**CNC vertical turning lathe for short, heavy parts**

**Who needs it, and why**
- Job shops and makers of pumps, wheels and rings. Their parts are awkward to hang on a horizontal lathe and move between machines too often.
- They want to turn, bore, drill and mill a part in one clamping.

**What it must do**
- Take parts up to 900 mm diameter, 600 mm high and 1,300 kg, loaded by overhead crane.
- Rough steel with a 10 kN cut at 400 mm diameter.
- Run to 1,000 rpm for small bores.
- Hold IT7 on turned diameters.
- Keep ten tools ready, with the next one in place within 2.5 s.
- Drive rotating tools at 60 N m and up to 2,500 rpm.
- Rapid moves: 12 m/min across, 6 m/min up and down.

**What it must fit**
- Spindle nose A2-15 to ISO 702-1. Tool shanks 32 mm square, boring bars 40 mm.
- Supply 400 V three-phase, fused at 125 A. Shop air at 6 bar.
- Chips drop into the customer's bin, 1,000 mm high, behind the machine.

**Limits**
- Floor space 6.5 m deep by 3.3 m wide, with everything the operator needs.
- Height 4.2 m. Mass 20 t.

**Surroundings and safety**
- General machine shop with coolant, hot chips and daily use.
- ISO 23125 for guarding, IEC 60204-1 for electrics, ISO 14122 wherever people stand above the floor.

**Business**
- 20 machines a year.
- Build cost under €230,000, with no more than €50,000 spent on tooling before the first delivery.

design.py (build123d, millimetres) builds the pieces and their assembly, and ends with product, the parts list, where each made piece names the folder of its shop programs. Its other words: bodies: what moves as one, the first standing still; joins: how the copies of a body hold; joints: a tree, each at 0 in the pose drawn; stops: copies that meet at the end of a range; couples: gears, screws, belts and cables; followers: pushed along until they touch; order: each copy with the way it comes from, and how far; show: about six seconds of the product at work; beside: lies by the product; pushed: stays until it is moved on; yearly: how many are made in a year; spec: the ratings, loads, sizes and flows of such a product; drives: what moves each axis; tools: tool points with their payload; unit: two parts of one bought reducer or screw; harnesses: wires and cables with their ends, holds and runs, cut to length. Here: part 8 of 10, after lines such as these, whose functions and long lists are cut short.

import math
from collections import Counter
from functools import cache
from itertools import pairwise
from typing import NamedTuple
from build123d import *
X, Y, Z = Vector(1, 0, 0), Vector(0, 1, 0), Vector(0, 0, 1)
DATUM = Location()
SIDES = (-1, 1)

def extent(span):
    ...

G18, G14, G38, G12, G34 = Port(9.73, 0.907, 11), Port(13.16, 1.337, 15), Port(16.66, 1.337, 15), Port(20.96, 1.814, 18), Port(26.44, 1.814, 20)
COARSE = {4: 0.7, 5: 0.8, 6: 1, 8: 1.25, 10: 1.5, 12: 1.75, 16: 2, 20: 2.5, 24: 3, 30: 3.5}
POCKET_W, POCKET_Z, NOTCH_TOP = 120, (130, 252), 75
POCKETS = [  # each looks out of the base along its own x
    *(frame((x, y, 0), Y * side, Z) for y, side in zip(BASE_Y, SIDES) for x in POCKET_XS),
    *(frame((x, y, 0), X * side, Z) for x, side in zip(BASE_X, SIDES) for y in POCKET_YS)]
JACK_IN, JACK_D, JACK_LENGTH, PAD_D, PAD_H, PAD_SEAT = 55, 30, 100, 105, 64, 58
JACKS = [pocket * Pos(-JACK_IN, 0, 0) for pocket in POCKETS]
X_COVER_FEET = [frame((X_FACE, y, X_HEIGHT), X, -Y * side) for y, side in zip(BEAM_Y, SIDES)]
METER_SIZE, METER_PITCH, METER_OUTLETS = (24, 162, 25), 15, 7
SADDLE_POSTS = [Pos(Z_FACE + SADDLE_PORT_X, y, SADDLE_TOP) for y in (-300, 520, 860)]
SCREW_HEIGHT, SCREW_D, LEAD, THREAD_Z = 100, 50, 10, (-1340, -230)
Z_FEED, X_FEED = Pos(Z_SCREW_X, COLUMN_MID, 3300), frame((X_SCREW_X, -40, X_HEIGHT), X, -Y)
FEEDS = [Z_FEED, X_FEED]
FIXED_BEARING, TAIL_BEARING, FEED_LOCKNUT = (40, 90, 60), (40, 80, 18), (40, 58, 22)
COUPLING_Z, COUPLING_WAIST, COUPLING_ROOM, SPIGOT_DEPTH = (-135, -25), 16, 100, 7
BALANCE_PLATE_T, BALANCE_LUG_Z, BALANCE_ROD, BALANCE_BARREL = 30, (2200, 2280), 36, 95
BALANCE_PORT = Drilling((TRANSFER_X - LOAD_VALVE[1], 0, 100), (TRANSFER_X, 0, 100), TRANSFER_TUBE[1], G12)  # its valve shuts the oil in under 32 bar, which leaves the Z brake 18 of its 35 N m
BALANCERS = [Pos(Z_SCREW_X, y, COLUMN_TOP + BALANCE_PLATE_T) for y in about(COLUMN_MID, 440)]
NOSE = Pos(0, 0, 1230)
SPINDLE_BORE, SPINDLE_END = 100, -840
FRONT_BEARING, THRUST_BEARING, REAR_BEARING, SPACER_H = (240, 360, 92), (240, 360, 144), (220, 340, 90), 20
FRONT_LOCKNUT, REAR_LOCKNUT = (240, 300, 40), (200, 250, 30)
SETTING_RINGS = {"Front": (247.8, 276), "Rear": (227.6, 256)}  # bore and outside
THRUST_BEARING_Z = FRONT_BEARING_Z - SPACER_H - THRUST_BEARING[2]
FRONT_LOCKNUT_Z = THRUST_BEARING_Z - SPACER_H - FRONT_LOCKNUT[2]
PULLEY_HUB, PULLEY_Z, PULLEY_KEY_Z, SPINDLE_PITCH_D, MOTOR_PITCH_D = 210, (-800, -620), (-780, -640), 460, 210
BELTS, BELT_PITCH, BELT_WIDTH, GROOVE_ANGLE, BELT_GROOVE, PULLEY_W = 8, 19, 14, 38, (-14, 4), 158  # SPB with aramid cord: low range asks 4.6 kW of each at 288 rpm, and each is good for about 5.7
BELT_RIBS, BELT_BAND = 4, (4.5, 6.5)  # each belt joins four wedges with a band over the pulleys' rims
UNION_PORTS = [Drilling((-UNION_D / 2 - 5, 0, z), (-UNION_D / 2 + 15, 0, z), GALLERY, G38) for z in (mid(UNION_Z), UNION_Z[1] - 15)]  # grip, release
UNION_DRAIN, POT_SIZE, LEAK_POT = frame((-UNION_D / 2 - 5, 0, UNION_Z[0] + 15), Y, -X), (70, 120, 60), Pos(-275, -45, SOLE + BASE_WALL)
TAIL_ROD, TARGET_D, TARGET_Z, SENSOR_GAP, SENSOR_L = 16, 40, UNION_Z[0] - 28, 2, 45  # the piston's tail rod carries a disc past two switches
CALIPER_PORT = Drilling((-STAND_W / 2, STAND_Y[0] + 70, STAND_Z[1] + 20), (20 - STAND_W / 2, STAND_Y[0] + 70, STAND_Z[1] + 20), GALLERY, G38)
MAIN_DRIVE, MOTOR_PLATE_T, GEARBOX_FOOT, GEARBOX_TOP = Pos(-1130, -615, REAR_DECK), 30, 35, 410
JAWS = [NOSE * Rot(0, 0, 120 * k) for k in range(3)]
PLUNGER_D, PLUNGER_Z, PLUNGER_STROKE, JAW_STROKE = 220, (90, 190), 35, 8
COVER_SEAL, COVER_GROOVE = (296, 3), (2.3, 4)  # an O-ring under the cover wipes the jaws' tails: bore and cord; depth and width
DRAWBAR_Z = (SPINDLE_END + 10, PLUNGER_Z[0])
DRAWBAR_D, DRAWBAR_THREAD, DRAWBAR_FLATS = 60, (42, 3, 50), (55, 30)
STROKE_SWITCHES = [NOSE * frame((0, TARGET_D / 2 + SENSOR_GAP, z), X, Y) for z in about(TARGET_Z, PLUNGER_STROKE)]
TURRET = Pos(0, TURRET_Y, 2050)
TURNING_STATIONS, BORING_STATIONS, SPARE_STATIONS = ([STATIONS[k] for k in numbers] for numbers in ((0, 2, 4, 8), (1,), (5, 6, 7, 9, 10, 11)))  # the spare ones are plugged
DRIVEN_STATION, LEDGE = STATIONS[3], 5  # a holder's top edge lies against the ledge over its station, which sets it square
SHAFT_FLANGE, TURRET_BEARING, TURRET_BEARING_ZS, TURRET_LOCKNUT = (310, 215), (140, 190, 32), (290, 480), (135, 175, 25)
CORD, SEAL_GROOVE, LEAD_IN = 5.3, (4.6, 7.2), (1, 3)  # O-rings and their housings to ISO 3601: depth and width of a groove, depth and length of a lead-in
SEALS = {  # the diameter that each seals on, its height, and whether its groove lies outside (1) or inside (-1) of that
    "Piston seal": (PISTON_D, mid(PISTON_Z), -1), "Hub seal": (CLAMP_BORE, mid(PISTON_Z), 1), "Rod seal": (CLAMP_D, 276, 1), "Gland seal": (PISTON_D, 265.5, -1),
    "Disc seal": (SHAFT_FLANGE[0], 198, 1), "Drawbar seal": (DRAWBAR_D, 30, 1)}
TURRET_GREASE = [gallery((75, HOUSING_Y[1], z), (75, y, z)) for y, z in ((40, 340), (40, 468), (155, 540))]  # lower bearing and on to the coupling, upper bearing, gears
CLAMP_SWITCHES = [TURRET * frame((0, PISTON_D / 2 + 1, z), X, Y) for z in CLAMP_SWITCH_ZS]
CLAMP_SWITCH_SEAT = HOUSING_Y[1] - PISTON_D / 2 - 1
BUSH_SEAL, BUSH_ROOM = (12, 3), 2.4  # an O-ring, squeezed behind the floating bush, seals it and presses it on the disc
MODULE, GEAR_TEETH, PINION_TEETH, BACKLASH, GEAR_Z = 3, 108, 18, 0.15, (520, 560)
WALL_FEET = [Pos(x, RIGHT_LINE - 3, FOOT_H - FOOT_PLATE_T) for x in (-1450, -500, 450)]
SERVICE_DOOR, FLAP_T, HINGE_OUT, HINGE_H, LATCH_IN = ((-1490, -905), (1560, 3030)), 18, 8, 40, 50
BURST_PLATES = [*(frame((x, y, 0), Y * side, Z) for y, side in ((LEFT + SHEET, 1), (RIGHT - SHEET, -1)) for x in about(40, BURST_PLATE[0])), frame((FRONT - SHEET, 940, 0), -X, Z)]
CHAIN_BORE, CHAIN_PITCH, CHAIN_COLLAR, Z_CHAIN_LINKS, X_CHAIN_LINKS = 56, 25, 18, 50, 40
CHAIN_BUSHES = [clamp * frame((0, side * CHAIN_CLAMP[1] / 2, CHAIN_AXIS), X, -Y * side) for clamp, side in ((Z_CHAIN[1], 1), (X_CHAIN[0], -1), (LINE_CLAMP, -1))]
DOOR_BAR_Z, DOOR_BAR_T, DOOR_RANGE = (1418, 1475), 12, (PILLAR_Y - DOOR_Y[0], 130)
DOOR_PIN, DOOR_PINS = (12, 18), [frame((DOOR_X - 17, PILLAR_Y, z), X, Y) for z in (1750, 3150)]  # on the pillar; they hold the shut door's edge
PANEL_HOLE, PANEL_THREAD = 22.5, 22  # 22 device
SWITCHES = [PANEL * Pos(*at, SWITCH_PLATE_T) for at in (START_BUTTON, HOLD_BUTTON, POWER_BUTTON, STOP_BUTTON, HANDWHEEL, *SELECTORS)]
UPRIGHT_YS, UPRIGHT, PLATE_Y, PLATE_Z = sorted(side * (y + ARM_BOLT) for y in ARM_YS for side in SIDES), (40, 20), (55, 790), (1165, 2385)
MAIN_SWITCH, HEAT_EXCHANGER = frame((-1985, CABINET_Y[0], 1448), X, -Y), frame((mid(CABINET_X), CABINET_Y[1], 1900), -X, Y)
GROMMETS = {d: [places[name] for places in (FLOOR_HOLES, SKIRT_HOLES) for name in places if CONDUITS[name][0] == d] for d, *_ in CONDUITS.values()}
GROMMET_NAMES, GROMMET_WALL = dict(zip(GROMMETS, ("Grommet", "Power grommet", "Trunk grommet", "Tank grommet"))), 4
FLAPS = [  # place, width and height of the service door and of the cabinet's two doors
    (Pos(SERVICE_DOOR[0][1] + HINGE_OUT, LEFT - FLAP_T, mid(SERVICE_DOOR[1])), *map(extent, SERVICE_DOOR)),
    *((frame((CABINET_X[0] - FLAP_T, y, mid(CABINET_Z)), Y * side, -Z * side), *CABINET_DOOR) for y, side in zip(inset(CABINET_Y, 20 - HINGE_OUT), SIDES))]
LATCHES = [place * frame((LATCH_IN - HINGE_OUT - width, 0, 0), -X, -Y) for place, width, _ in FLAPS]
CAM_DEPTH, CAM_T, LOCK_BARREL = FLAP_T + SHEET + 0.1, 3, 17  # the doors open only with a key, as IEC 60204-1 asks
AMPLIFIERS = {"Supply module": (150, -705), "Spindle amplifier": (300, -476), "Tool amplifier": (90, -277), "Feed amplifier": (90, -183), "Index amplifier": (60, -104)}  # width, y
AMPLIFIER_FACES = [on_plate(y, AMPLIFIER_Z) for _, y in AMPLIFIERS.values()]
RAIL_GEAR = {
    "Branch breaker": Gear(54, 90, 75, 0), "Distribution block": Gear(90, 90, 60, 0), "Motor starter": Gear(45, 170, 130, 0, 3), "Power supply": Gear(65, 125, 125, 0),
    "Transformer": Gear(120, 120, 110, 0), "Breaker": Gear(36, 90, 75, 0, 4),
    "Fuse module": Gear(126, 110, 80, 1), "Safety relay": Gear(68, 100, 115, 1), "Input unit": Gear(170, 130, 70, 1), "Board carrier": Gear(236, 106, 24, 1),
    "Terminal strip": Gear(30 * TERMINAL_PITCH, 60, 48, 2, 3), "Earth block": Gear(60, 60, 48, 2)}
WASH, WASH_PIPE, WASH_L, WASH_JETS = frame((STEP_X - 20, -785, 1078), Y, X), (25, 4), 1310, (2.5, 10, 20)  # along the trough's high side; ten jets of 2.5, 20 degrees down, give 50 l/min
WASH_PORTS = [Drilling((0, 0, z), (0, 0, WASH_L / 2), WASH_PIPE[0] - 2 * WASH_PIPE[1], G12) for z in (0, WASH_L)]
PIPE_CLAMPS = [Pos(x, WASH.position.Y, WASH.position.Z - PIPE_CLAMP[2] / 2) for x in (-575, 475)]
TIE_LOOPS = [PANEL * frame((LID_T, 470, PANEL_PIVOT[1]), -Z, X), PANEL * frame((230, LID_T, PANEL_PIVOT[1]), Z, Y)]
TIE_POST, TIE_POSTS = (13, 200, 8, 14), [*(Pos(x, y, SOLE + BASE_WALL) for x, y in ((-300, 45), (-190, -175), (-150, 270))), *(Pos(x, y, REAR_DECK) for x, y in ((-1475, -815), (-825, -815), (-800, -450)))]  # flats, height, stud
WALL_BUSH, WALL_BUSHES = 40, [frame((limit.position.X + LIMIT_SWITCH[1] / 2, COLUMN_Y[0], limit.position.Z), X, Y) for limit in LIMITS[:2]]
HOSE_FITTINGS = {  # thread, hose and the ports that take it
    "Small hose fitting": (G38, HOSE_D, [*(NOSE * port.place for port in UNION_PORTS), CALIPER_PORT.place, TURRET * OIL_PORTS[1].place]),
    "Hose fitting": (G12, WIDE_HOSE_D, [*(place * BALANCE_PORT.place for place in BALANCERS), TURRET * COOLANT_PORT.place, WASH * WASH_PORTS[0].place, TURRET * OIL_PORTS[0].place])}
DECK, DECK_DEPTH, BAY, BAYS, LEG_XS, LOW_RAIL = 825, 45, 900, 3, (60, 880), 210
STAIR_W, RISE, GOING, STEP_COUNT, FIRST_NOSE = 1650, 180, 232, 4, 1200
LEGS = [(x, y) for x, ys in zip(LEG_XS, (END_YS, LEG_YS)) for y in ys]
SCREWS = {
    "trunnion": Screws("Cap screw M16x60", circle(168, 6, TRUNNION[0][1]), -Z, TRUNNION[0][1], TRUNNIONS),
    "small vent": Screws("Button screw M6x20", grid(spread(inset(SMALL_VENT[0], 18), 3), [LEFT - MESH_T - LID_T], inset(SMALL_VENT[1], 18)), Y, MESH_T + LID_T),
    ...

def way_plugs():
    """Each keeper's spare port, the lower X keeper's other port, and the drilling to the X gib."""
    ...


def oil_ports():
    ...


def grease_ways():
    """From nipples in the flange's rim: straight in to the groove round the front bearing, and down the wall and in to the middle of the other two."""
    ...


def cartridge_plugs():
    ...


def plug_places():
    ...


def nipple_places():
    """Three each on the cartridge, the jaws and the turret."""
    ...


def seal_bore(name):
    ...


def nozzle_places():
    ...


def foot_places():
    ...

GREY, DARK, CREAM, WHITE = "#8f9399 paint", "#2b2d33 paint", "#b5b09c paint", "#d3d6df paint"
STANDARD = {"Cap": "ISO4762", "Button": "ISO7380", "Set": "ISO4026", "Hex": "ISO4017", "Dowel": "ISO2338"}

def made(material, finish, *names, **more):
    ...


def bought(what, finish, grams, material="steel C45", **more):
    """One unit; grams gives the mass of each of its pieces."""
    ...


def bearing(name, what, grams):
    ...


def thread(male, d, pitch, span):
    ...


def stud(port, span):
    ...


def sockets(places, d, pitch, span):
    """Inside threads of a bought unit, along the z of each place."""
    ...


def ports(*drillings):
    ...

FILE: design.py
def tapped(name, place):
    """The threads that a set of screws finds in the bought unit at place."""
    s = SCREWS[name]
    ends = [[(place.inverse() * p * Pos(0, 0, -z)).position for z in (s.grip, s.length + s.d / 2)] for p in s.places[:len(s.seats)]]
    return [{"male": False, "d": s.d, "pitch": COARSE[s.d], "from": a, "to": b} for a, b in ends]


def copies(name, count, first=1):
    return [f"{name}-{first + k}" for k in range(count)]


def earlier(name):
    return list(SCREWS.values())[:list(SCREWS).index(name)]


def put(names, way, travel):
    return {"put": [names] if isinstance(names, str) else names, "from": way, "travel": travel}


def lead(names, *path):
    return {"put": [names] if isinstance(names, str) else names, "path": path}


def aside(name, *steps):
    return {"group": name, "steps": steps}


def fix(*names, only=None, via=(), singly=False):
    """The steps that drive these sets of screws, and their nuts. only: the number of one of a set's frames; via: the further way out of a corner."""
    steps = []
    for name in names:
        s, count = SCREWS[name], len(SCREWS[name].seats)
        screw = 1 + sum(len(e.places) for e in earlier(name) if e.kind == s.kind)
        nut = 1 + len(DOOR_PINS) + sum(len(e.places) for e in earlier(name) if e.nut and e.d == s.d)
        for k, place in enumerate(s.places[::count]):
            if only in (None, k):
                out, heads = Plane(place).z_dir, copies(s.kind, count, screw + k * count)
                steps += [lead(some, out * (s.length + s.sunk + 2), *via) for some in (heads if singly else [heads])]
                if s.nut:
                    steps.append(put(copies(f"Nut M{s.d}", count, nut + k * count), -out, s.length - s.grip + 2))
    return steps


def within(steps, *but):
    """All the copies that these steps put, but for those of other bodies."""
    found = [name for step in steps for name in (within(step["steps"]) if "group" in step else step["put"])]
    return [name for name in found if name[0] != "@" and not any(name in other for other in but)]


def platform_welds():
    rear, front = ["Rail post-1", "Leg-1"], copies("Leg", BAYS + 1, 2)
    between = {
        **dict(zip(copies("Cross rail", len(LEGS)), [*zip(rear, front[::BAYS]), *zip([rear[0], *["Rear beam-1"] * (BAYS - 1), rear[1]], front)])),
        **dict(zip(copies("Bay rail", 2 * BAYS), (pair for pair in pairwise(front) for _ in range(2)))), "Rear beam-1": rear,
        **dict(zip(copies("Foot plate", len(foot_places())), zip(["Right lower wall-1"] * len(WALL_FEET) + rear + front))),
        **dict.fromkeys((*copies("Side rail", 2), "Near handrail-1"), ("Rail post-1", "Rail post-2")),
        **dict.fromkeys(copies("Front rail", 2), ("Rail post-3", "Rail post-4")),
        "Rail post-2": (front[0], "Stair head-1", "Near stringer-1"), "Rail post-3": ("Bay rail-3", "Bay rail-4", "Stair head-1", "Far stringer-1", "Far handrail-1"),
        "Rail post-4": (front[-1], "Front handrail-1"), "Front handrail-1": ("Far handrail-1",), "Gusset-1": ("Rail post-1", "Side rail-1"), "Stair head-1": copies("Deck panel", 2),
        **{f"Deck panel-{n}": (f"Deck grating-{n}", f"Bay rail-{2 * n}", "Rear beam-1") for n in range(1, BAYS + 1)},
        **{f"Step-{n}": (f"Step grating-{n}",) for n in range(1, STEP_COUNT + 1)}}
    for n, side in enumerate(("Landing", "Far"), 1):
        between |= {f"Knee rail-{n}": (f"{side} handrail-1",), f"Stair handrail-{n}": (f"Mid post-{n}", f"Foot post-{n}"),
                    f"Landing rail-{n}": (f"Rail post-{n + 1}", f"Mid post-{n}"), f"Stair rail-{n}": (f"Mid post-{n}", f"Foot post-{n}")}
    return [(piece, other) for piece, others in between.items() for other in others]


LINK_THREADS = {name: [found for screws in ("link bar", "link cover") if place in SCREWS[screws].frames for found in tapped(screws, SCREWS[screws].frames[0])]
                for name, place in zip(AMPLIFIERS, AMPLIFIER_FACES)}
PIECES = {
    **{s.kind: {"bought": f"{STANDARD[s.kind.split()[0]]} {s.kind.split()[-1]}"} for s in SCREWS.values()},
    **{f"Nut M{s.d}": {"bought": f"ISO4032 M{s.d}"} for s in SCREWS.values() if s.nut},
    **made("cast iron GJL-300", GREY, "Base", "Column", "Drive bracket", "Tail bracket"),
    **made("cast iron GJL-300", DARK, "Saddle", "Slide"),
    **made("cast iron GJL-300", "cast iron", "Z keeper", "X keeper", "Z gib", "X gib"),
    **made("steel C45", "blackened steel", "Levelling pad", "Feed cap", "Balance plate"),
    **made("ductile iron GJS-600", "#6b4a36 paint", "Trunnion"),
    **made("PTFE slideway liner", "#2f6b66 plastic", "Z face liner", "X face liner", "Z side liner", "X side liner", "Z keeper liner", "X keeper liner"),
    **made("steel DC01", GREY, "Small vent frame", "Large vent frame", "Front hatch"),
    **made("mild steel S235", GREY, "Head wall", "Tank lid"),
    **made("stainless steel 304", "stainless steel", "Bottom leaf", "Middle leaf", "Top leaf", "Saddle guard", "Upper leaf", "End leaf", "Inner leaf", "Outer leaf", "Slide leaf",
           "Inner leaf wall", "Outer leaf wall", "End plate", "Chain plate", "Chain trough"),
    **made("steel DC01", DARK, "Chain arm", "Tie rail", "Plate rail"),
    **bought("way wiper, steel-backed polyurethane, angle 180 x 60", "black rubber", {"Z wiper": 110}, "rubber PU"),
    **bought("way wiper, steel-backed polyurethane, angle 120 x 50", "black rubber", {"X wiper": 80}, "rubber PU"),
    **bought("way cover glider for a way 50 thick", "white plastic", {"Glider": 3}, "PA6"),
    **bought("piston distributor for way oil, seven outlets of 0.2 cm3", "brass", {"Metering block": 360}, "aluminium 6061-T6"),
    **bought("compression fitting G1/8 for tube 4", "brass", {"Oil fitting": 16}, "brass C360", threads=stud(G18, (0, -8))),
    **bought("push-in fitting G1/8 for tube 6", "brass", {"Air fitting": 16}, "brass C360", threads=stud(G18, (0, -8))),
    **bought("grease nipple DIN 71412 A G1/8", "zinc steel", {"Grease nipple": 7}, threads=stud(G18, (0, -5.5))),
    **bought("screw plug DIN 906 G1/8", "zinc steel", {"Port plug": 4}, threads=stud(G18, (-0.5, -8.5))),
    **bought("inductive switch 24 V, 40 x 40 x 26, range 10, with M12 socket", "#e07b1a plastic", {"Limit switch": 110}, "PBT-GF30"),
    **bought("inductive switch 24 V, M12 x 1 x 45, range 4", "stainless steel", {"Stroke switch": 25}, "stainless steel 304", threads=[thread(True, 12, 1, (0, SENSOR_L - 10))]),
    **bought("end clamp for a round energy chain 70", "black plastic", {"Chain clamp": 190}, "PA6-GF30"),
    **bought(f"energy chain, round and closed, 70 x R150, {Z_CHAIN_LINKS} links", "black plastic", {"Z energy chain": 2000}, "PA6-GF30"),
    **bought(f"energy chain, round and closed, 70 x R150, {X_CHAIN_LINKS} links", "black plastic", {"X energy chain": 1600}, "PA6-GF30"),
    "Tension nut": {"bought": "ISO4032 M16"},
    "Jack screw": {"bought": f"ISO4017 M{JACK_D}x{JACK_LENGTH}"},
    "Nut M30": {"bought": "ISO4032 M30"},
    **bought("woven wire filter mesh 500 x 330", "blackened steel", {"Small vent mesh": 400}),
    **bought("woven wire filter mesh 590 x 450", "blackened steel", {"Large vent mesh": 650}),
    **bought("ground ball screw 50 x 10 with preloaded nut", "steel", {"Ball screw": 18000}, threads=[thread(True, 40, 1.5, (THREAD_Z[1] + FIXED_BEARING[2] - 4, COUPLING_Z[0] - 5))]),
    **bought("ground ball screw 50 x 10 with preloaded nut", "steel", {"Ball nut": 3700}),
    **bearing("Feed bearing", "angular contact thrust bearing set 3 x 40TAC90, 40 x 90 x 60", 2000),
    "Tail bearing inner ring": {"bought": "BEARING 6208"},
    "Tail bearing outer ring": {"bought": "BEARING 6208"},
    **bought("precision locknut M40 x 1.5", "blackened steel", {"Feed locknut": 230}, threads=[thread(False, 40, 1.5, (0, FEED_LOCKNUT[2]))]),
    **bought("polyurethane buffer 52 x 75 x 45", "black rubber", {"Z buffer": 150}, "rubber PU"),
    **bought("polyurethane buffer 52 x 75 x 62.5", "black rubber", {"X buffer": 200}, "rubber PU"),
    **bought("disc coupling with clamp hubs, 35 to 35, 160 N m", "steel", {"Coupling": 2600}, threads=tapped("coupling", Z_FEED)),
    **bought("AC servo motor 400 V 4 kW 30 N m 3000 rpm, with 24 V brake of 35 N m and absolute encoder", "black paint", {"Z motor case": 35000, "Z motor shaft": 11000}),
    **bought("AC servo motor 400 V 4 kW 22 N m 3000 rpm, with absolute encoder", "black paint", {"X motor case": 21000, "X motor shaft": 8000}),
    **bought("hydraulic balance cylinder 80/36 x 860, pulling, with transfer tube, breather and built-on load-holding valve", "black paint", {"Balance cylinder": 22000}, threads=ports(BALANCE_PORT)),
    **bought("hydraulic balance cylinder 80/36 x 860, pulling, with transfer tube, breather and built-on load-holding valve", "chrome", {"Balance rod": 8000}, threads=[thread(True, 30, 3.5, (-extent(BALANCE_LUG_Z) - 35, -60))]),
    **made("alloy steel 42CrMo4", "steel", "Spindle", threads=[
        thread(True, FRONT_LOCKNUT[0], 3, (FRONT_LOCKNUT_Z - 4, THRUST_BEARING_Z - SPACER_H / 2)), thread(True, REAR_LOCKNUT[0], 3, (SPINDLE_END, PULLEY_Z[0] + 4))]),
    **made("alloy steel 42CrMo4", "steel", "Chuck body", "Drive button"),
    **made("alloy steel 42CrMo4", "steel", "Drawbar", threads=[thread(True, *DRAWBAR_THREAD[:2], (DRAWBAR_Z[0] - DRAWBAR_THREAD[2], DRAWBAR_Z[0] - 6))]),
    **made("case-hardening steel 20MnCr5", "steel", "Wedge plunger", "Master jaw", "Guide strip"),
    **made("steel C45", "steel", "Labyrinth ring", "Flinger", "Rear cap", "Inner spacer", "Outer spacer", "Pulley spacer", "Brake disc", "Cylinder flange", "Front setting ring", "Rear setting ring",
           "Pulley washer", "Chuck adapter", "Top jaw", "Jaw nut", "Chuck cover"),
    **made("cast iron GJL-300", GREY, "Cartridge", "Brake stand"),
    **made("cast iron GJL-300", "cast iron", "Spindle pulley", "Motor pulley"),
    **made("mild steel S235", GREY, "Motor plate", "Union stay"),
    **bearing("Front bearing", "double-row cylindrical roller bearing NN3048K W33, bore 1:12, 240 x 360 x 92", 32000),
    **bearing("Thrust bearing", "double-direction angular contact thrust bearing 234448, 240 x 360 x 144, housing washer 72 wide", 44000),
    **bearing("Rear bearing", "double-row cylindrical roller bearing NN3044K W33, bore 1:12, 220 x 340 x 90", 29000),
    **bought("precision locknut M240 x 3", "blackened steel", {"Front locknut": 7600}, threads=[thread(False, FRONT_LOCKNUT[0], 3, (0, FRONT_LOCKNUT[2]))]),
    **bought("precision locknut M200 x 3", "blackened steel", {"Rear locknut": 3900}, threads=[thread(False, REAR_LOCKNUT[0], 3, (0, REAR_LOCKNUT[2]))]),
    **bought("parallel key DIN 6885 A 50 x 28 x 140", "steel", {"Pulley key": 1400}),
    **bought("magnetic encoder ring 310 x 330, ground bore", "steel", {"Encoder ring": 1400}),
    **bought("encoder read head 5 V", "black plastic", {"Encoder head": 80}, "aluminium 6061-T6"),
    **bought("rotary hydraulic cylinder, bore 200, stroke 35, with check valves and union", "steel", {"Chuck cylinder": 32000}),
    **bought("rotary hydraulic cylinder, bore 200, stroke 35, with check valves and union", "steel", {"Rotary union": 4000},
             threads=sockets([NOSE.inverse() * place for place in STROKE_SWITCHES], 12, 1, (SENSOR_GAP, SENSOR_GAP + 10)) + ports(*UNION_PORTS)),
    **bought("rotary hydraulic cylinder, bore 200, stroke 35, with check valves and union", "steel", {"Chuck piston": 11000}, threads=[thread(False, *DRAWBAR_THREAD[:2], (DRAWBAR_Z[0] - 60, DRAWBAR_Z[0]))]),
    **bought("hydraulic brake caliper, 40 bar", "black paint", {"Brake caliper": 9000}, threads=ports(CALIPER_PORT)),
    **bought("two-speed planetary gearbox 1:1 and 1:4, 47 kW, 24 V shift", DARK, {"Gearbox case": 95000}, threads=tapped("main motor", MAIN_DRIVE)),
    **bought("two-speed planetary gearbox 1:1 and 1:4, 47 kW, 24 V shift", "steel", {"Gearbox output": 25000}, threads=tapped("motor pulley", MAIN_DRIVE)),
    **bought("two-speed planetary gearbox 1:1 and 1:4, 47 kW, 24 V shift", "steel", {"Gearbox input": 8000}),
    **bought("AC spindle motor 400 V 37 kW 307 N m, 1150 to 6000 rpm, with 230 V fan and encoder", "black paint", {"Main motor case": 235000, "Main motor shaft": 75000}),
    **bought("banded wedge belt 4/SPB 3650 with aramid cord, of a matched pair", "black rubber", {"Belt": 3800}, "rubber CR"),
    **made("cast iron GJL-300", CREAM, "Turret housing", "Turret lid"),
    **made("case-hardening steel 20MnCr5", "steel", "Rotating ring", "Sliding ring", "Index gear", "Index pinion"),
    **made("case-hardening steel 20MnCr5", "blackened steel", "Fixed ring"),
    **made("alloy steel 42CrMo4", "steel", "Turret shaft", threads=[thread(True, TURRET_LOCKNUT[0], 2, (GEAR_Z[1] - 1, GEAR_Z[1] + 30))]),
    **made("alloy steel 42CrMo4", "steel", "Tool shaft"),
    **made("alloy steel 42CrMo4", "blackened steel", "Tool disc", "Turning block", "Boring block"),
    **made("steel C45", "steel", "Gland ring", "Centre tube", "Fitting ring"),
    **made("brass C360", "brass", "Coolant bush"),
    **bought("ball coolant nozzle G1/8, jet 4", "brass", {"Nozzle": 18}, "brass C360", threads=stud(G18, (0, -8))),
    **bought("pressure-proof inductive switch 24 V, M12 x 1 x 95, with an O-ring under its collar", "stainless steel", {"Clamp switch": 55}, "stainless steel 304", threads=[thread(True, 12, 1, (40, CLAMP_SWITCH_SEAT))]),
    **made("mild steel S235", "blackened steel", "Disc cover", "Tang guide"),
    **made("steel DC01", GREY, "Turret hood", "Tie bridge"),
    **made("steel DC01", DARK, "Flange guard"),
    **bought("die-cast terminal box 104 x 104 x 104, IP67", CREAM, {"Turret box": 1100}, "aluminium 6061-T6"),
    **{name: {"bought": f"ORING {seal_bore(name)}x{CORD}", "material": "rubber NBR"} for name in SEALS if name != "Gland seal"},  # the gland takes the piston's ring
    **bearing("Turret bearing", "taper roller bearing 32928, 140 x 190 x 32", 2550),
    **{f"{name} {ring} ring": {"bought": f"BEARING {number}"} for ring in ("inner", "outer")
       for name, number in (("Pinion bearing", 6204), ("Lower tool bearing", 6007), ("Upper tool bearing", 6010))},
    **bought("square-ended parallel key 36 x 20 x 40, of key steel DIN 6880", "steel", {"Gear key": 225}),
    **bought("precision locknut M135 x 2", "blackened steel", {"Turret locknut": 1800}, threads=[thread(False, TURRET_LOCKNUT[0], 2, (0, TURRET_LOCKNUT[2]))]),
    **bought("AC servo gear motor 400 V 1.8 kW, 115 N m and 300 rpm behind its planetary gear head 10:1, with absolute encoder", "black paint",
             {"Index motor case": 18300, "Index motor shaft": 1600}),
    **bought("AC spindle motor 400 V 11 kW 70 N m, 1500 to 6000 rpm, with encoder", "black paint", {"Tool motor case": 77000, "Tool motor shaft": 18000}),
    **bought("spiral bevel gearbox 1:1, 90 N m, with dog output", "steel", {"Bevel input": 500, "Bevel output": 2200}),
    **bought("spiral bevel gearbox 1:1, 90 N m, with dog output", "steel", {"Bevel case": 6500}, threads=tapped("tang guide", TURRET)),
    **{name: {"bought": f"ORING {bore}x{cord}", "material": "rubber NBR"} for name, (bore, cord) in (("Bush seal", BUSH_SEAL), ("Cover seal", COVER_SEAL))},
    **bought("turning tool holder 32 x 32 with CNMG 16 insert", "steel", {"Turning tool": 1150}),
    **bought("boring bar 40 x 500 with CNMG 12 insert", "steel", {"Boring bar": 4800}),
    **bought("blanking plug for a turret station, bore 75", "black rubber", {"Station plug": 140}, "rubber NBR"),
    **bought("axial driven tool head, shank 75, ER40", "steel", {"Driven head": 14200, "Head tang": 800, "Head spindle": 2500}),
    **made("steel DC01", GREY, "Left skirt", "Sill", "Right skirt", "Apron", "Left wall", "Left rear wall", "Left top panel", "Right lower wall", "Right rear wall",
           "Rear skirt", "Rear panel", "Front panel", "Front rib", "Long box cover", "Short box cover",
           "Small access plate", "Large access plate", "Service door", "Cabinet door", "Rail cover"),
    **made("steel DC01", GREY, "Right wall", "Roof panel", inside=DARK),
    **made("steel DC01", DARK, "Left bulkhead", "Bulkhead floor", "Right bulkhead", "Door skin", "Door rib", "Window frame"),
    **made("mild steel S235", DARK, "Door bar", "Door hook", "Burst plate"),
    **bought("locating pin 12 x 18 with conical nose and stud M8", "blackened steel", {"Door pin": 18}, threads=[thread(True, 8, COARSE[8], (0, -12))]),
    **made("mild steel S235", GREY, "Pillar foot", "Door hanger", "Rail bed", "Rail stop"),
    **made("steel C45", "blackened steel", "Door track"),
    **{name: bought("machine safety window 640 x 1180: toughened glass 6 bonded to polycarbonate 12, edge sealed, in its gasket", finish, {name: grams}, material)[name]
       for name, finish, grams, material in (("Window pane", "clear", 10900, "PC"), ("Window glass", "clear", 11300, "glass"), ("Pane gasket", "black rubber", 1350, "rubber NBR"))},
    **bought("blind grommet for a hole of 150", "black rubber", {"Sling plug": 200}, "rubber NBR"),
    **bought("self-adhesive closed-cell EPDM foam 510 x 376 x 25, die-cut for three heat sinks", "black rubber", {"Sink gasket": 210}, "foam"),
    **bought("vented leak-oil pot 0.4 litres, with strainer and hose tails DN12 and DN8", "zinc steel", {"Leak-oil pot": 800}, "steel DC01"),
    **made("PC V0", "clear", "Link cover"),
    **bought("weld-on lift-off hinge 12 x 80", GREY, {"Hinge pin": 70, "Hinge eye": 40}, "mild steel S235"),
    **bought("key-locked quarter-turn latch with lever handle and detent", "black plastic", {"Latch body": 90}, "zinc", threads=[thread(True, PANEL_THREAD, 1.5, (0, -18))]),
    **bought("key-locked quarter-turn latch with lever handle and detent", "black plastic", {"Latch handle": 80}, "zinc", threads=[thread(False, 5, 0.8, (-CAM_DEPTH - CAM_T, 12 - CAM_DEPTH))]),
    **bought("latch cam 40 with square hole 8", "zinc steel", {"Latch cam": 20}),
    **bought("bar handle 22 x 546", "aluminium", {"Door handle": 620}, "aluminium 6061-T6", threads=tapped("handle", DATUM)),
    **bought("flanged track roller 40 on a ball bearing, stud M10", "steel", {"Door roller": 250}, threads=[thread(True, 10, 1.5, (0, DOOR_BAR_T - 1))]),
    **bought("eye bolt DIN 580 M8", "zinc steel", {"Eye bolt": 60}, threads=[thread(True, 8, 1.25, (0, -13))]),
    **bought("linear ball guide rail 25 x 1360, tapped from below", "steel", {"Door rail": 4400}, threads=tapped("door rail", DATUM)),
    **bought("linear ball guide, flange block 25", "steel", {"Rail block": 590}),
    **bought("buffer 22 x 56 with stud M8", "black rubber", {"Door buffer": 60}, "rubber PU", threads=[thread(True, 8, 1.25, (0, -12))]),
    **bought("guard locking switch 24 V 7 W", "black plastic", {"Interlock": 400}, "PA6-GF30"),
    **bought("actuator for guard locking switch", "stainless steel", {"Interlock key": 120}, "stainless steel 304"),
    **made("steel DC01", GREY, "Panel box", "Panel back", "Cabinet", "Cabinet floor", "Cabinet roof", "Air duct", "Mullion",
               "Chip tank", "Chip trough", "Chip tank end", "Clean tank", "Clean tank end", "Chip chute", "Wall drip sheet", "Front drip sheet", "Duct baffle"),
    **made("mild steel S235", "zinc steel", "Wash pipe", threads=ports(*WASH_PORTS)),
    **bought("block clamp for tube 25, two M8", "green plastic", {"Pipe clamp": 45}, "PP"),
    **bought("screw plug DIN 906 G1/2", "zinc steel", {"Pipe plug": 32}, threads=stud(G12, (-0.5, 2.5 - G12.depth))),
    **made("mild steel S235", GREY, "Cabinet arm", "Upright", "Pivot boss", "Pivot sleeve", "Supply hub", "Side raceway", "Sill raceway", "Short raceway"),
    **made("copper ETP", "copper", "Link bar"),
    **made("FR4", "green plastic", "Relay board"),
    **made("rubber NBR", "black rubber", "Slot seal", "Window seal"),
    **bought("grommet 14 for a 22 hole", "black rubber", {"Small grommet": 3}, "rubber NBR"),
    **bought("hexagon spacer M8 x 200", "zinc steel", {"Tie post": 230}, threads=[thread(True, TIE_POST[2], COARSE[TIE_POST[2]], (0, -TIE_POST[3]))]),
    **bought("self-adhesive EPDM foam seal 10 x 22, 4.1 m", "black rubber", {"Service door seal": 130}, "foam"),
    **bought("self-adhesive EPDM foam seal 10 x 22, 4.2 m", "black rubber", {"Cabinet door seal": 135}, "foam"),
    **bought("weld-on earthing tab 6.3", "steel", {"Earth tab": 6}, "mild steel S235"),
    **bought("earth bar with 12 clamps to 35 mm2", "brass", {"Earth bar": 1500}, "brass C360"),
    **bought("three-phase line reactor 400 V 100 A", "#5a4a3a paint", {"Line reactor": 16000}, "electrical steel M400-50A"),
    **bought("moulded-case circuit breaker 400 V 125 A, with rotary drive and tap terminals", "dark grey plastic", {"Main breaker": 2000}, "PBT-GF30 V0", threads=tapped("main switch", MAIN_SWITCH)),
    **bought("lockable rotary handle for a circuit breaker, with detent", "black plastic", {"Main switch": 200, "Switch handle": 90}, "PC-ABS V0"),
    **bought("slotted wiring duct 60 x 80 x 675 with lid", "grey plastic", {"Wire duct": 380}, "PVC"),
    **bought("slotted wiring duct 60 x 80 x 760 with lid", "grey plastic", {"Spine duct": 410}, "PVC"),
    **bought("wedge wire screen 430 x 220, slots 1", "stainless steel", {"Weir screen": 1350}, "stainless steel 304"),
    **bought("air service unit G1/4: lockable dump valve, filter regulator 6 bar, fine filter regulator 1 bar", "aluminium", {"Air unit": 1200}, "aluminium 6061-T6"),
    **bought("foot switch 24 V with hood and lead", DARK, {"Pedal": 1900}, "aluminium 6061-T6"),
    **{name: bought(f"grommet {d} for a {d + 2 * GROMMET_WALL} hole", "black rubber", {name: d // 4}, "rubber NBR")[name] for d, name in GROMMET_NAMES.items()},
    **bought("slit cable bush 40 x 40, bore 4.7", "black rubber", {"Wall bush": 60}, "rubber NBR"),
    **bought("slit cable bush 70 x 22, bore 46", "black rubber", {"Chain bush": 60}, "rubber NBR"),
    **{name: bought(f"straight hose fitting {size}", "zinc steel", {name: grams}, threads=stud(port, (0, 3 - port.depth)))[name]
       for (name, (port, *_)), size, grams in zip(HOSE_FITTINGS.items(), ("G3/8, DN8", "G1/2, DN12, 160 bar"), (40, 75))},
    **made("galvanised steel DX51D", "zinc steel", "Drive plate", "Control plate"),
    **made("aluminium 6061-T6", GREY, "Panel bracket", "Cable bracket"),
    **made("aluminium 5052-H32", DARK, "Switch plate"),
    **made("rubber PU", "black rubber", "Friction washer", "Thrust washer"),
    **bought("shoulder screw ISO 7379 20 x 70, M16", "blackened steel", {"Pivot screw": 280}, threads=[thread(True, 16, 2, (0, -22))]),
    **bought("CNC control 24 V 60 W with 10.4 in screen and keyboard", "#34353a plastic", {"Screen unit": 4200}, "ABS V0"),
    **bought("CNC control 24 V 60 W with 10.4 in screen and keyboard", "#1c1c1c plastic", {"Screen": 300}, "PC"),
    **bought("machine keypad 24 V, 54 keys", "#3a3b40 plastic", {"Keypad": 500}, "ABS V0"),
    **{name: {"bought": what, "finish": finish, "material": "PA6-GF30", "grams": grams, "threads": [thread(True, PANEL_THREAD, 1.5, (0, -16))]} for name, what, finish, grams in (
        ("Start button", "push button 22 mm, green, 24 V", "#1f8a78 plastic", 40), ("Hold button", "push button 22 mm, red, 24 V", "#b8323c plastic", 40),
        ("Power button", "lit push button 22 mm, white, 24 V", "white plastic", 40), ("Emergency stop", "emergency stop button 22 mm, two contacts", "#c0281e plastic", 70),
        ("Handwheel", "pulse handwheel 5 V, 100 steps", "black plastic", 250), ("Selector", "rotary selector switch with knob", "aluminium", 60),
        ("Key switch", "key switch 22 mm", "black plastic", 60), ("Signal foot", "signal lamp 24 V 6 W, three colours", "black plastic", 150),
        ("Air coupling", "bulkhead air coupling M22 x 1.5", "blackened steel", 120), ("Pedal socket", "bulkhead socket M12, four poles", "black plastic", 30))},
    **{name: {"bought": "signal lamp 24 V 6 W, three colours", "finish": finish, "material": "PC", "grams": 80} for name, finish in (
        ("Signal body", "white plastic"), ("Green lens", "#0d4a3a plastic"), ("Amber lens", "#d98a1c plastic"), ("Red lens", "#8f1626 plastic"))},
    **bought("panel nut M22 x 1.5", "zinc steel", {"Panel nut": 9}, threads=[thread(False, PANEL_THREAD, 1.5, (-5, 0))]),
    **{name: bought(what, "#d9b526 plastic", {name: grams}, "PC-ABS V0", threads=LINK_THREADS[name])[name] for name, what, grams in (
        ("Supply module", "regenerative supply module 400 V 55 kW", 15000), ("Spindle amplifier", "spindle amplifier 400 V 45 kW", 23000), ("Tool amplifier", "spindle amplifier 400 V 11 kW", 6000),
        ("Feed amplifier", "two-axis servo amplifier 400 V 2 x 80 A", 6000), ("Index amplifier", "servo amplifier 400 V 40 A", 4000))},

    **{name: {"bought": what, "finish": finish, "material": "PC-ABS V0", "grams": grams} for name, what, finish, grams in (
        ("Main contactor", "contactor 400 V 115 A, coil 24 V", "dark grey plastic", 2400),
        ("Motor starter", "motor starter 400 V, breaker and contactor", "dark grey plastic", 750), ("Breaker", "two-pole circuit breaker 2 A", "white plastic", 240),
        ("Power supply", "power supply 400 V to 24 V 20 A", "aluminium", 1400), ("Safety relay", "safety relay 24 V for stop button and door, two channels each", "yellow plastic", 450),
        ("Input unit", "input and output unit 24 V, 48 in, 32 out", "dark grey plastic", 600), ("Terminal strip", "terminal blocks, 30 x 4 mm2", "grey plastic", 350),
        ("Duct fan", "fan 120 mm with guard, 24 V 30 W, 380 m3/h", "black plastic", 450), ("Duct grille", "filter grille 115 x 346", "#7c7f84 plastic", 180),
        ("Branch breaker", "three-pole circuit breaker 400 V 16 A", "white plastic", 360), ("Distribution block", "distribution block, 3 x 7 poles", "grey plastic", 250),
        ("Transformer", "control transformer 400 V to 230 V, 400 VA", "dark grey plastic", 5200), ("Fuse module", "fuse module 24 V, 10 x 4 A, with distribution terminals", "grey plastic", 400),
        ("Earth block", "earth terminals, 10 x 6 mm2", "#9bb52a plastic", 220), ("Board carrier", "rail carrier for a board 230 x 100", "green plastic", 190))},
    **bought("DIN rail 35 x 7.5 x 650", "zinc steel", {"DIN rail": 220}, "steel DC01"),
    **bought("cabinet heat exchanger 230 V 90 W", GREY, {"Heat exchanger": 12000}, "steel DC01"),
    **bought("hinged-belt chip conveyor, 500 wide, with gear motor 400 V 0.2 kW 8 rpm", GREY, {"Conveyor": 400000, "Conveyor shaft": 8000}, "mild steel S235"),
    **bought("immersion coolant pump 400 V 1.1 kW, 4 bar, 70 l/min, two outlets", "black paint", {"Coolant pump": 22000}, "cast iron"),
    **bought("belt oil skimmer 230 V 25 W", DARK, {"Skimmer": 6000}, "steel DC01"),
    **bought("hydraulic power pack 400 V 3.7 kW, 70 bar, 80 litres, with a second pump stage for leak oil, accumulator, pressure switch and four valves", GREY, {"Power pack": 140000}, "mild steel S235"),
    **bought("way oil pump 230 V 25 W, 3 litres", "white plastic", {"Lubricator": 3000}, "PA6"),
    **bought("tube work lamp 24 V 20 W, IP67", "black plastic", {"Lamp holder": 600}, "PA6-GF30"),
    **bought("tube work lamp 24 V 20 W, IP67", "white plastic", {"Lamp tube": 500}, "PC"),
    **bought("air hose 14 x 9 with plug and blow gun", "#8a7a48 rubber", {"Air hose": 320}, "rubber PU"),
    **made("mild steel S235", WHITE, "Leg", "Rail post", "Cross rail", "Bay rail", "Side rail", "Front rail", "Front handrail", "Stair head", "Near handrail", "Far handrail",
           "Landing handrail", "Knee rail", "Stair handrail", "Landing rail", "Stair rail", "Mid post", "Foot post", "Foot plate", "Gusset", "Rear beam", "Splice bar"),
    **made("steel DC01", WHITE, "Deck panel", "Step", "Near stringer", "Far stringer", "Platform tie"),
    **bought("walkway panel of expanded steel mesh 34 x 76 x 3 on six bearers 35 x 6, 800 x 847", WHITE, {"Deck grating": 13200}, "mild steel S235"),
    **bought("expanded steel mesh 34 x 76 x 3, 187 x 1600", WHITE, {"Step grating": 2300}, "mild steel S235"),
    **bought("levelling foot M16 x 115, plate 70", "zinc steel", {"Levelling foot": 480}, threads=[thread(True, 16, 2, (-60, 35))]),
    **bought("spacer sleeve 9 x 13 x 40", "zinc steel", {"Post sleeve": 22}),
    **bought("rubber pad 100 x 38 x 25", "black rubber", {"Stair pad": 120}, "rubber NBR"),
}

ROD_NUTS, LATCH_NUTS = copies("Nut M30", len(BALANCERS), len(JACKS) + 1), copies("Panel nut", len(LATCHES), len(SWITCHES) + 5)
GLIDERS = {wall: copies("Glider", 2, 2 * k + 1) for k, wall in enumerate(copies("Inner leaf wall", 2) + copies("Outer leaf wall", 2))}
O_RINGS = {"Sliding ring-1": ["Piston seal-1", "Hub seal-1"], "Gland ring-1": ["Rod seal-1", "Piston seal-2"], "Fixed ring-1": ["Disc seal-1"], "Chuck adapter-1": ["Drawbar seal-1"]}
JOINS = [
    *([pad, screw, "rests"] for pad, screw in zip(copies("Levelling pad", len(JACKS)), copies("Jack screw", len(JACKS)))),
    ["End leaf-1", "Chain plate-1", "weld"], ["End leaf-2", "End plate-1", "weld"],
    ["Chain clamp-2", "Z energy chain-1", "clamp"], ["Chain clamp-3", "X energy chain-1", "clamp"], ["Window seal-1", "Chain plate-1", "glue"],
    *([f"Chain bush-{n}", f"Chain clamp-{k}", "press"] for n, k in enumerate((2, 3, 5), 1)),
    *([bush, "Column-1", "press"] for bush in copies("Wall bush", len(WALL_BUSHES))),
    *([wall.replace(" wall", ""), wall, "weld"] for wall in GLIDERS),
    *([glider, wall, "glue"] for wall, gliders in GLIDERS.items() for glider in gliders),
    *([dowel, seat, "press"] for seat, steps in (("Base-1", fix("column dowel")), ("Column-1", fix("drive dowel", "tail dowel", only=0)), ("Saddle-1", fix("drive dowel", "tail dowel", only=1)))
      for dowel in within(steps)),
    *([liner, "Saddle-1", "glue"] for liner in (*copies("Z face liner", 2), "Z side liner-1")),
    *([f"{axis} keeper liner-{n}", f"{axis} keeper-{n}", "glue"] for axis in "ZX" for n in (1, 2)),
    *([liner, "Slide-1", "glue"] for liner in (*copies("X face liner", 2), "X side liner-1")),
    *(join for n, axis in ((1, "Z"), (2, "X")) for join in (
        [f"Coupling-{n}", f"Ball screw-{n}", "clamp"], [f"Coupling-{n}", f"{axis} motor shaft-1", "clamp"],
        [f"Tail bearing inner ring-{n}", f"Ball screw-{n}", "press"],
        [f"{axis} buffer-1", f"Tail bracket-{n}", "glue"], [f"{axis} buffer-2", f"Feed cap-{n}", "glue"])),
    *([f"{end} bearing inner ring-1", "Spindle-1", "press"] for end in SETTING_RINGS),
    *([dowel, "Slide-1", "press"] for dowel in within(fix("turret dowel"))), *([cap, "Tool disc-1", "press"] for cap in copies("Station plug", len(SPARE_STATIONS))),
    *([dowel, "Turret housing-1", "press"] for dowel in within(fix("lid dowel"))),
    *([ring, groove, "press"] for groove, rings in O_RINGS.items() for ring in rings),  # each is squeezed on the floor of its groove
    ["Drive button-1", "Spindle-1", "press"], ["Flinger-1", "Spindle-1", "press"], ["Encoder ring-1", "Cylinder flange-1", "press"],
    *([f"Turret bearing {ring} ring-{n}", seat, "press"] for ring, seat in (("outer", "Turret housing-1"), ("inner", "Turret shaft-1")) for n in (1, 2)),
    ["Pinion bearing outer ring-1", "Turret housing-1", "press"], ["Pinion bearing inner ring-1", "Index pinion-1", "press"],
    *(join for end in ("Lower", "Upper") for join in ([f"{end} tool bearing outer ring-1", "Centre tube-1", "press"], [f"{end} tool bearing inner ring-1", "Tool shaft-1", "press"])),
    *([rib, "Front panel-1", "weld"] for rib in ("Front rib-1", "Front rib-2", "Rail bed-1")),  # MIG, stitched
    *([piece, "Door skin-1", "weld"] for piece in ("Door rib-1", "Door rib-2", "Door bar-1", "Door hook-1", "Door hanger-1")),
    *([rib, "Door bar-1", "weld"] for rib in copies("Door rib", 2)),
    *([pin, wall, "weld"] for pin, wall in zip(copies("Hinge pin", 6), ["Left rear wall-1"] * 2 + ["Cabinet-1"] * 4)),
    *([f"Hinge eye-{2 * k + n}", door, "weld"] for k, door in enumerate(("Service door-1", *copies("Cabinet door", 2))) for n in (1, 2)),
    *([piece, "Panel box-1", "weld"] for piece in ("Pivot boss-1", "Pivot sleeve-1", *copies("Tie bridge", len(TIE_LOOPS), 3))),
    ["Side raceway-1", "Left skirt-1", "weld"], ["Sill raceway-1", "Sill-1", "weld"], ["Short raceway-1", "Right skirt-1", "weld"], ["Short raceway-2", "Front panel-1", "weld"],
    *(join for n in (1, 2) for join in ([f"Earth tab-{n}", f"Cabinet door-{n}", "weld"], [f"Cabinet door seal-{n}", f"Cabinet door-{n}", "glue"])),
    ["Service door seal-1", "Service door-1", "glue"], ["Slot seal-1", "Left bulkhead-1", "glue"], ["Sink gasket-1", "Cabinet-1", "glue"], ["Relay board-1", "Board carrier-1", "snap"],
    ["Wall drip sheet-1", "Right lower wall-1", "weld"], ["Front drip sheet-1", "Apron-1", "weld"], ["Duct baffle-1", "Air duct-1", "weld"],  # stitched and sealed
    *([clamp, "Wash pipe-1", "clamp"] for clamp in copies("Pipe clamp", len(PIPE_CLAMPS))),
    *(["Bulkhead floor-1", piece, "glue"] for piece in ("Base-1", "Left bulkhead-1", "Left skirt-1")),  # polyurethane sealant, which also fills the bulkheads' notches
    *([f"{side} bulkhead-1", f"{side} rear wall-1", "glue"] for side in ("Left", "Right")), ["Left bulkhead-1", "Left skirt-1", "glue"],
    *([plate, wall, "weld"] for plate, wall in zip(copies("Burst plate", len(BURST_PLATES)), ["Left wall-1"] * 2 + ["Right wall-1"] * 2 + ["Front panel-1"])),
    ["Pillar foot-1", "Left skirt-1", "weld"], ["Rail stop-1", "Rail bed-1", "weld"],
    *([piece, "Cabinet-1", "weld"] for piece in ("Cabinet floor-1", "Cabinet roof-1", "Air duct-1", *copies("Upright", len(UPRIGHT_YS)))),
    ["Mullion-1", "Cabinet floor-1", "weld"], ["Mullion-1", "Cabinet roof-1", "weld"], ["Supply hub-1", "Cabinet roof-1", "weld"],
    ["Chip trough-1", "Chip tank-1", "weld"], ["Chip tank end-1", "Chip tank-1", "weld"], ["Chip tank end-2", "Chip trough-1", "weld"],  # the tanks' seams are unbroken
    ["Clean tank end-1", "Clean tank-1", "weld"],
    ["Clean tank-1", "Chip tank-1", "weld"], ["Clean tank-1", "Chip tank end-1", "weld"],  # unbroken and leak-tested: the tanks are one weldment, with the weir in the wall that they share
    *([piece, f"DIN rail-{g.rail + 1}", "snap"] for name, g in RAIL_GEAR.items() for piece in copies(name, g.count)),
    ["Conveyor-1", "Chip tank-1", "rests"], ["Conveyor-1", "Chip trough-1", "rests"], ["Air hose-1", "Air coupling-1", "crimp"],
    *([a, b, "weld"] for a, b in platform_welds()),
    ["Stair pad-1", "Near stringer-1", "glue"], ["Stair pad-2", "Far stringer-1", "glue"],
]


def rings(name, n=1):
    return [f"{name} inner ring-{n}", f"{name} outer ring-{n}"]


def grommet(place):
    return next(f"{GROMMET_NAMES[d]}-{places.index(place) + 1}" for d, places in GROMMETS.items() if place in places)


def plug_steps(places):
    return [put(f"Port plug-{plug_places().index(place) + 1}", Plane(place).z_dir, 30) for place in places]


def nipple_steps(places):
    return [put(f"Grease nipple-{nipple_places().index(place) + 1}", Plane(place).z_dir, 30) for place in places]


def limit_steps(k):
    return [put(copies("Limit switch", 2, 2 * k + 1), X, 300), *fix("limit switch", only=2 * k), *fix("limit switch", only=2 * k + 1)]


def oiling_steps(k, axis):
    along, ports = Plane(FEEDS[k]).z_dir, list(enumerate(oil_ports(), 1))[k * METER_OUTLETS:(k + 1) * METER_OUTLETS]
    return [put(copies(f"{axis} wiper", 2), along, 30), put(copies(f"{axis} wiper", 2, 3), -along, 30),
            *fix(f"{axis} wiper", only=0), *fix(f"{axis} wiper", only=1, via=[-along * 250, X * 200]),
            *plug_steps((way_plugs()[:2], way_plugs()[2:])[k]), put(f"Metering block-{k + 1}", Z, 60), *fix("metering block", only=k),
            *(put(f"Oil fitting-{n}", Plane(port).z_dir, 30) for n, port in ports)]


def axis_steps(k, axis, casting):
    """The screw is built into its bracket and the carriage on the bench; together they go onto the ways and through the tail bracket."""
    n, along, across = k + 1, Plane(FEEDS[k]).z_dir, Plane(FEEDS[k]).y_dir
    return [
        aside(f"{axis} tail", {"put": [f"Tail bracket-{n}"]}, put(f"{axis} buffer-1", along, 60)),
        put(f"@{axis} tail", X, 300), *fix("tail bracket", "tail dowel", only=k), *limit_steps(k),
        aside(f"{axis} screw", {"put": [f"Ball screw-{n}", f"Ball nut-{n}"]}, put(f"{axis} buffer-2", along, 260), put(f"Feed cap-{n}", along, 200),
              put(rings("Feed bearing", n), along, 200), put(f"Feed locknut-{n}", along, 120), put(f"Drive bracket-{n}", along, 200), *fix("feed cap", only=k, singly=True)),
        aside(f"{axis} carriage", {"put": [casting]}, put(copies(f"{axis} face liner", 2), -X, 300), put(f"{axis} side liner-1", -X, 300),
              put(f"@{axis} screw", along, 1500), *fix("ball nut", only=k, singly=True)),
        lead(f"@{axis} carriage", along * 115, X * 400), put(rings("Tail bearing", n), -along, 60),
        *(step for m, side in ((1, across), (2, -across)) for step in (
            aside(f"{axis} keeper {m}", {"put": [f"{axis} keeper-{m}"]}, put(f"{axis} keeper liner-{m}", X, 20)), put(f"@{axis} keeper {m}", side, 200))),
        *fix(f"{axis} keeper", singly=True),
        put(f"{axis} gib-1", along, 1500), *fix(f"{axis} gib", f"{axis} gib stop"), *fix("drive bracket", "drive dowel", only=k), *oiling_steps(k, axis),
        put(f"Coupling-{n}", along, 600), put([f"{axis} motor case-1", f"{axis} motor shaft-1"], along, 500), *fix("feed motor", "coupling", only=k)]


BASE_STEPS = [
    {"put": ["Base-1"]},
    *(step for n, pocket in enumerate(POCKETS, 1) for step in (
        aside(f"jack {n}", {"put": [f"Jack screw-{n}"]}, put(f"Nut M30-{n}", -Z, JACK_LENGTH)),
        lead(f"@jack {n}", Z * (POCKET_Z[0] - PAD_SEAT + 1), Plane(pocket).x_dir * 150))),
    put(copies("Levelling pad", len(JACKS)), -Z, 80), put(copies("Tie post", 3, 4), Z, 30),
    *(lead(post, Z * 30, Vector(-place.position.X, -place.position.Y), Z * 1100) for post, place in zip(copies("Tie post", 3), TIE_POSTS)),
    put(copies("Trunnion", 2), -Y, 50), put(copies("Trunnion", 2, 3), Y, 50), *fix("trunnion", singly=True),
    put(copies("Pipe clamp", len(PIPE_CLAMPS)), Z, 80), aside("wash pipe", {"put": ["Wash pipe-1"]}, put("Pipe plug-1", X, 30), put("Hose fitting-4", -X, 30)),
    put("@wash pipe", -X, WASH_L + 20), *fix("pipe clamp")]
SADDLE_RAIL_STEPS = [put(copies("Tie post", len(SADDLE_POSTS), len(TIE_POSTS) + 1), Z, 30), put("Tie rail-3", X, 300), *fix("tie rail", only=2)]
AXIS_STEPS = [
    put("Column-1", Z, 600), *fix("column", "column dowel"), put(copies("Tie rail", 2) + copies("Wall bush", 2), -Y, 50), *fix("tie rail", only=0), *fix("tie rail", only=1),
    put("Tie bridge-1", Z, 50), *fix("tie bridge", only=0), put("Lubricator-1", -Y, 600), *fix("lubricator"),
    *axis_steps(0, "Z", "Saddle-1"),
    put(copies("Balance plate", 2), Z, 500), *fix("balance plate"),
    *(put([f"Balance cylinder-{n}", f"Balance rod-{n}"], Z, 1600) for n in (1, 2)), *fix("balance cylinder"), put(ROD_NUTS, -Z, 40),
    put(copies("Hose fitting", 2), -X, 30), *SADDLE_RAIL_STEPS, *axis_steps(1, "X", "Slide-1"),
    put("Head wall-1", Z, 500), *fix("head wall"), put("Saddle guard-1", Z, 800), *fix("saddle guard"), put("Upper leaf-1", Z, 800),
    aside("Z cover", {"put": ["Top leaf-1"]}, put("Middle leaf-1", Z, 1100), put("Bottom leaf-1", -Z, 600)), put("@Z cover", X, 150), *fix("bottom leaf", "top leaf"),
    *(step for n, foot in enumerate(map(Plane, X_COVER_FEET), 1) for step in (
        aside(f"X cover {n}", {"put": [f"Slide leaf-{n}"]}, *(put(f"{name} leaf-{n}", foot.z_dir, 1100) for name in ("Outer", "Inner", "End")),
              *(put(f"{name} leaf wall-{n}", foot.z_dir, 700) for name in ("Inner", "Outer")), put(("Chain plate-1", "End plate-1")[n - 1], -foot.z_dir, 30),
              *(lead(glider, foot.y_dir * side * 60, -X * 400) for name in ("Inner", "Outer") for glider, side in zip(GLIDERS[f"{name} leaf wall-{n}"], SIDES))),
        put(f"@X cover {n}", -foot.z_dir, 1100))),
    *fix("end plate", "slide leaf")]
SADDLE_CHAIN_STEPS = [
    put(["Chain clamp-2", "Window seal-1"], -Y, 30), *fix("chain clamp", only=1), put("Chain trough-1", Z, 100), *fix("chain trough"),
    put(["Chain clamp-5", "Chain clamp-3"], Z, 100), *fix("saddle clamp", only=0), *fix("saddle clamp", only=1),
    *(put(f"Chain bush-{n}", -Plane(place).z_dir, 30) for n, place in enumerate(CHAIN_BUSHES, 1))]
SLIDE_CHAIN_STEPS = [put("Chain arm-1", Z, 100), *fix("chain arm"), put("Chain clamp-4", Z, 100), *fix("saddle clamp", only=2), put("Tie post-10", X, 30)]
CHAIN_STEPS = [put("Z energy chain-1", -Z, 40), put("X energy chain-1", Y, 40)]
VENT_STEPS = [
    put(["Small vent mesh-1", "Large vent mesh-1"], -Y, 300), put(["Small vent frame-1", "Large vent frame-1"], -Y, 300), *fix("small vent", "large vent"),
    put("Front hatch-1", X, 50), *fix("hatch")]
SPINDLE_STEPS = [
    lead("Leak-oil pot-1", Z * 15, -X * LEAK_POT.position.X, Z * 1100), *fix("leak-oil pot", via=[Z * 80, -X * LEAK_POT.position.X, Z * 1100]),
    aside("brake stand", {"put": ["Brake stand-1"]}, put("Encoder head-1", Y, 100), put("Union stay-1", Y, 100), *fix("encoder head", "union stay")),
    lead("@brake stand", Z * 5, Y * 175, Z * 1100), *fix("brake stand"),
    aside("spindle", {"put": ["Spindle-1"]}, put("Drive button-1", Z, 40), put("Labyrinth ring-1", -Z, 800),
          put("Front setting ring-1", -Z, 800), put(rings("Front bearing"), -Z, 800), put(["Inner spacer-1", "Outer spacer-1"], -Z, 700), put(rings("Thrust bearing"), -Z, 700),
          put("Inner spacer-2", -Z, 550), put("Front locknut-1", -Z, 550),
          aside("cartridge", {"put": ["Cartridge-1"]}, *plug_steps(cartridge_plugs()), *nipple_steps(nipple_places()[:3]), put("Air fitting-1", -Z, 30)),
          put("@cartridge", -Z, 800), *fix("front cap"), put("Flinger-1", Z, 150),
          put("Rear setting ring-1", -Z, 400), put(rings("Rear bearing"), -Z, 400), put("Pulley spacer-1", -Z, 300), put("Rear cap-1", -Z, 300), *fix("rear cap"),
          put("Pulley key-1", X, 250), put("Spindle pulley-1", -Z, 250), put("Rear locknut-1", -Z, 60), put("Brake disc-1", -Z, 60), *fix("brake disc"),
          put("Cylinder flange-1", -Z, 40), *fix("cylinder flange"), put("Encoder ring-1", -Z, 40),
          put(["Chuck cylinder-1", "Chuck piston-1", "Rotary union-1"], -Z, 80), *fix("chuck cylinder"), put(copies("Stroke switch", 2), Y, 60),
          put(copies("Small hose fitting", 2), -X, 250), put("Drawbar-1", Z, 950)),
    put("@spindle", Z, 1100), *fix("cartridge"), aside("caliper", {"put": ["Brake caliper-1"]}, put("Small hose fitting-3", -X, 30)), put("@caliper", -Y, 900), *fix("caliper"),
    aside("main drive", {"put": ["Motor plate-1"]}, put(["Gearbox case-1", "Gearbox output-1", "Gearbox input-1"], Z, 300), *fix("gearbox"),
          put(["Main motor case-1", "Main motor shaft-1"], Z, 200), *fix("main motor"),
          put("Motor pulley-1", -Z, 160), put("Pulley washer-1", -Z, 30), *fix("motor pulley"), put("Tension nut-1", X, 30), *fix("tension")),
    put("@main drive", Z, 700), *fix("motor plate"), {"put": copies("Belt", BELTS // BELT_RIBS), "in_place": "wound"}]
CHUCK_STEPS = [
    aside("adapter", {"put": ["Chuck adapter-1"]}, put("Drawbar seal-1", Z, 30)), put("@adapter", Z, 150), put("Chuck body-1", Z, 150), *fix("chuck"),
    aside("wedge", {"put": ["Wedge plunger-1"]}, *(put(f"Master jaw-{n}", (Plane(jaw).x_dir * JAW_STROKE - Z * PLUNGER_STROKE).normalized(), 130) for n, jaw in enumerate(JAWS, 1))),
    put("@wedge", Z, 200), *fix("draw bolt"),
    put(copies("Guide strip", 6), Z, 60), *fix("guide strip"),
    aside("chuck cover", {"put": ["Chuck cover-1"]}, put("Cover seal-1", -Z, 30)), put("@chuck cover", Z, 60), *fix("chuck cover"),
    *(put([f"Jaw nut-{n}", f"Grease nipple-{len(grease_ways()) + n}"], Plane(jaw).x_dir, 330) for n, jaw in enumerate(JAWS, 1)), put(copies("Top jaw", 3), Z, 40), *fix("top jaw")]
TOOLING_STEPS = [
    *(put(f"Turning block-{n}", Plane(station).x_dir, 40) for n, station in enumerate(TURNING_STATIONS, 1)),
    put(copies("Turning tool", len(TURNING_STATIONS)), -Z, 50), *fix("turning tool"),
    *(put(f"Boring block-{n}", Plane(station).x_dir, 40) for n, station in enumerate(BORING_STATIONS, 1)),
    *(put(f"Station plug-{n}", Plane(station).x_dir, 40) for n, station in enumerate(SPARE_STATIONS, 1)),
    put(["Driven head-1", "Head tang-1", "Head spindle-1"], Plane(DRIVEN_STATION).x_dir, 130), *fix("tool block"),
    put("Boring bar-1", -Z, 180), *fix("boring bar"), *(put(f"Nozzle-{n}", Plane(place).z_dir, 20) for n, place in enumerate(nozzle_places(), 1))]
TURRET_STEPS = [
    aside("turret", {"put": ["Turret housing-1"]}, put(rings("Turret bearing"), -Z, 100), put(rings("Turret bearing", 2), Z, 350),
          aside("piston", {"put": ["Sliding ring-1"]}, put(["Piston seal-1", "Hub seal-1"], Z, 30)), put("@piston", -Z, 80),
          aside("gland", {"put": ["Gland ring-1"]}, put(["Rod seal-1", "Piston seal-2"], Z, 30)), put("@gland", -Z, 60),
          aside("fixed ring", {"put": ["Fixed ring-1"]}, put("Disc seal-1", -Z, 30), put("Bush seal-2", Z, 30)), put("@fixed ring", -Z, 30), *fix("fixed ring"),
          put("Bush seal-1", -Z, 30), put("Coolant bush-1", -Z, 30), *(put(switch, Y, 100) for switch in copies("Clamp switch", len(CLAMP_SWITCHES))), *nipple_steps(nipple_places()[-len(TURRET_GREASE):]),
          aside("tool disc", {"put": ["Turret shaft-1"]}, put("Rotating ring-1", Z, 400), put("Fitting ring-1", Z, 400), put("Tool disc-1", -Z, 40), *fix("tool disc")),
          put("@tool disc", -Z, 450), lead("Gear key-1", X * 30, Z * 300), put("Index gear-1", Z, 300), put("Turret locknut-1", Z, 250),
          lead(rings("Pinion bearing"), Z * 320), put("Index pinion-1", Z, 320), put("Bush seal-3", Z, 30), put("Turret lid-1", Z, 220), *fix("lid dowel", "turret lid"),
          aside("tool drive", {"put": ["Centre tube-1"]}, put(rings("Upper tool bearing"), Z, 40), put("Tool shaft-1", Z, 520), put(rings("Lower tool bearing"), -Z, 90)),
          put("@tool drive", Z, 700), *fix("centre tube"), put(["Bevel case-1", "Bevel input-1", "Bevel output-1"], -Z, 200), *fix("bevel box"),
          put("Tang guide-1", -Z, 100), *fix("tang guide"), put("Disc cover-1", -Z, 20), *fix("disc cover"),
          put(["Index motor case-1", "Index motor shaft-1"], Z, 250),
          *(lead(screw, Z * 32, X * math.copysign(50, seat[0]), Z * 200) for screw, seat in zip(within(fix("reducer")), SCREWS["reducer"].seats)),
          put(["Tool motor case-1", "Tool motor shaft-1"], Z, 250), *fix("tool motor"),
          put(["Small hose fitting-4", "Hose fitting-5"], Y, 40), put("Hose fitting-3", Z, 30), *TOOLING_STEPS),
    put("@turret", X, 600), *fix("turret", "turret dowel"), put("Tie bridge-2", Y, 40), *fix("tie bridge", only=1),
    put("Flange guard-1", -Y, 100), *fix("flange guard"), put("Turret hood-1", X, 500), *fix("hood"),
    put("Turret box-1", X, 200), *fix("turret box"), put(["Lamp holder-1", "Lamp tube-1"], X, 60), *fix("work lamp", only=0)]


def flap_steps(k, door, *inside):
    n, hinge = k + 1, Plane(FLAPS[k][0])
    return [
        aside(door, {"put": [door]}, put(copies("Hinge eye", 2, 2 * k + 1), hinge.x_dir, 20), *(put(piece, hinge.y_dir, 30) for piece in inside),
              put([f"Latch body-{n}", f"Latch handle-{n}"], -hinge.y_dir, 40),
              put(LATCH_NUTS[k], hinge.y_dir, 40), put(f"Latch cam-{n}", hinge.y_dir, 20), *fix("latch cam", only=k)),
        lead(f"@{door}", hinge.x_dir * 22, -hinge.y_dir * 120), put(copies("Hinge pin", 2, 2 * k + 1), -Z, 2 * HINGE_H)]  # the pins are welded with the door in place


SERVICE_DOOR_STEPS = flap_steps(0, "Service door-1", "Service door seal-1") + fix("service door")
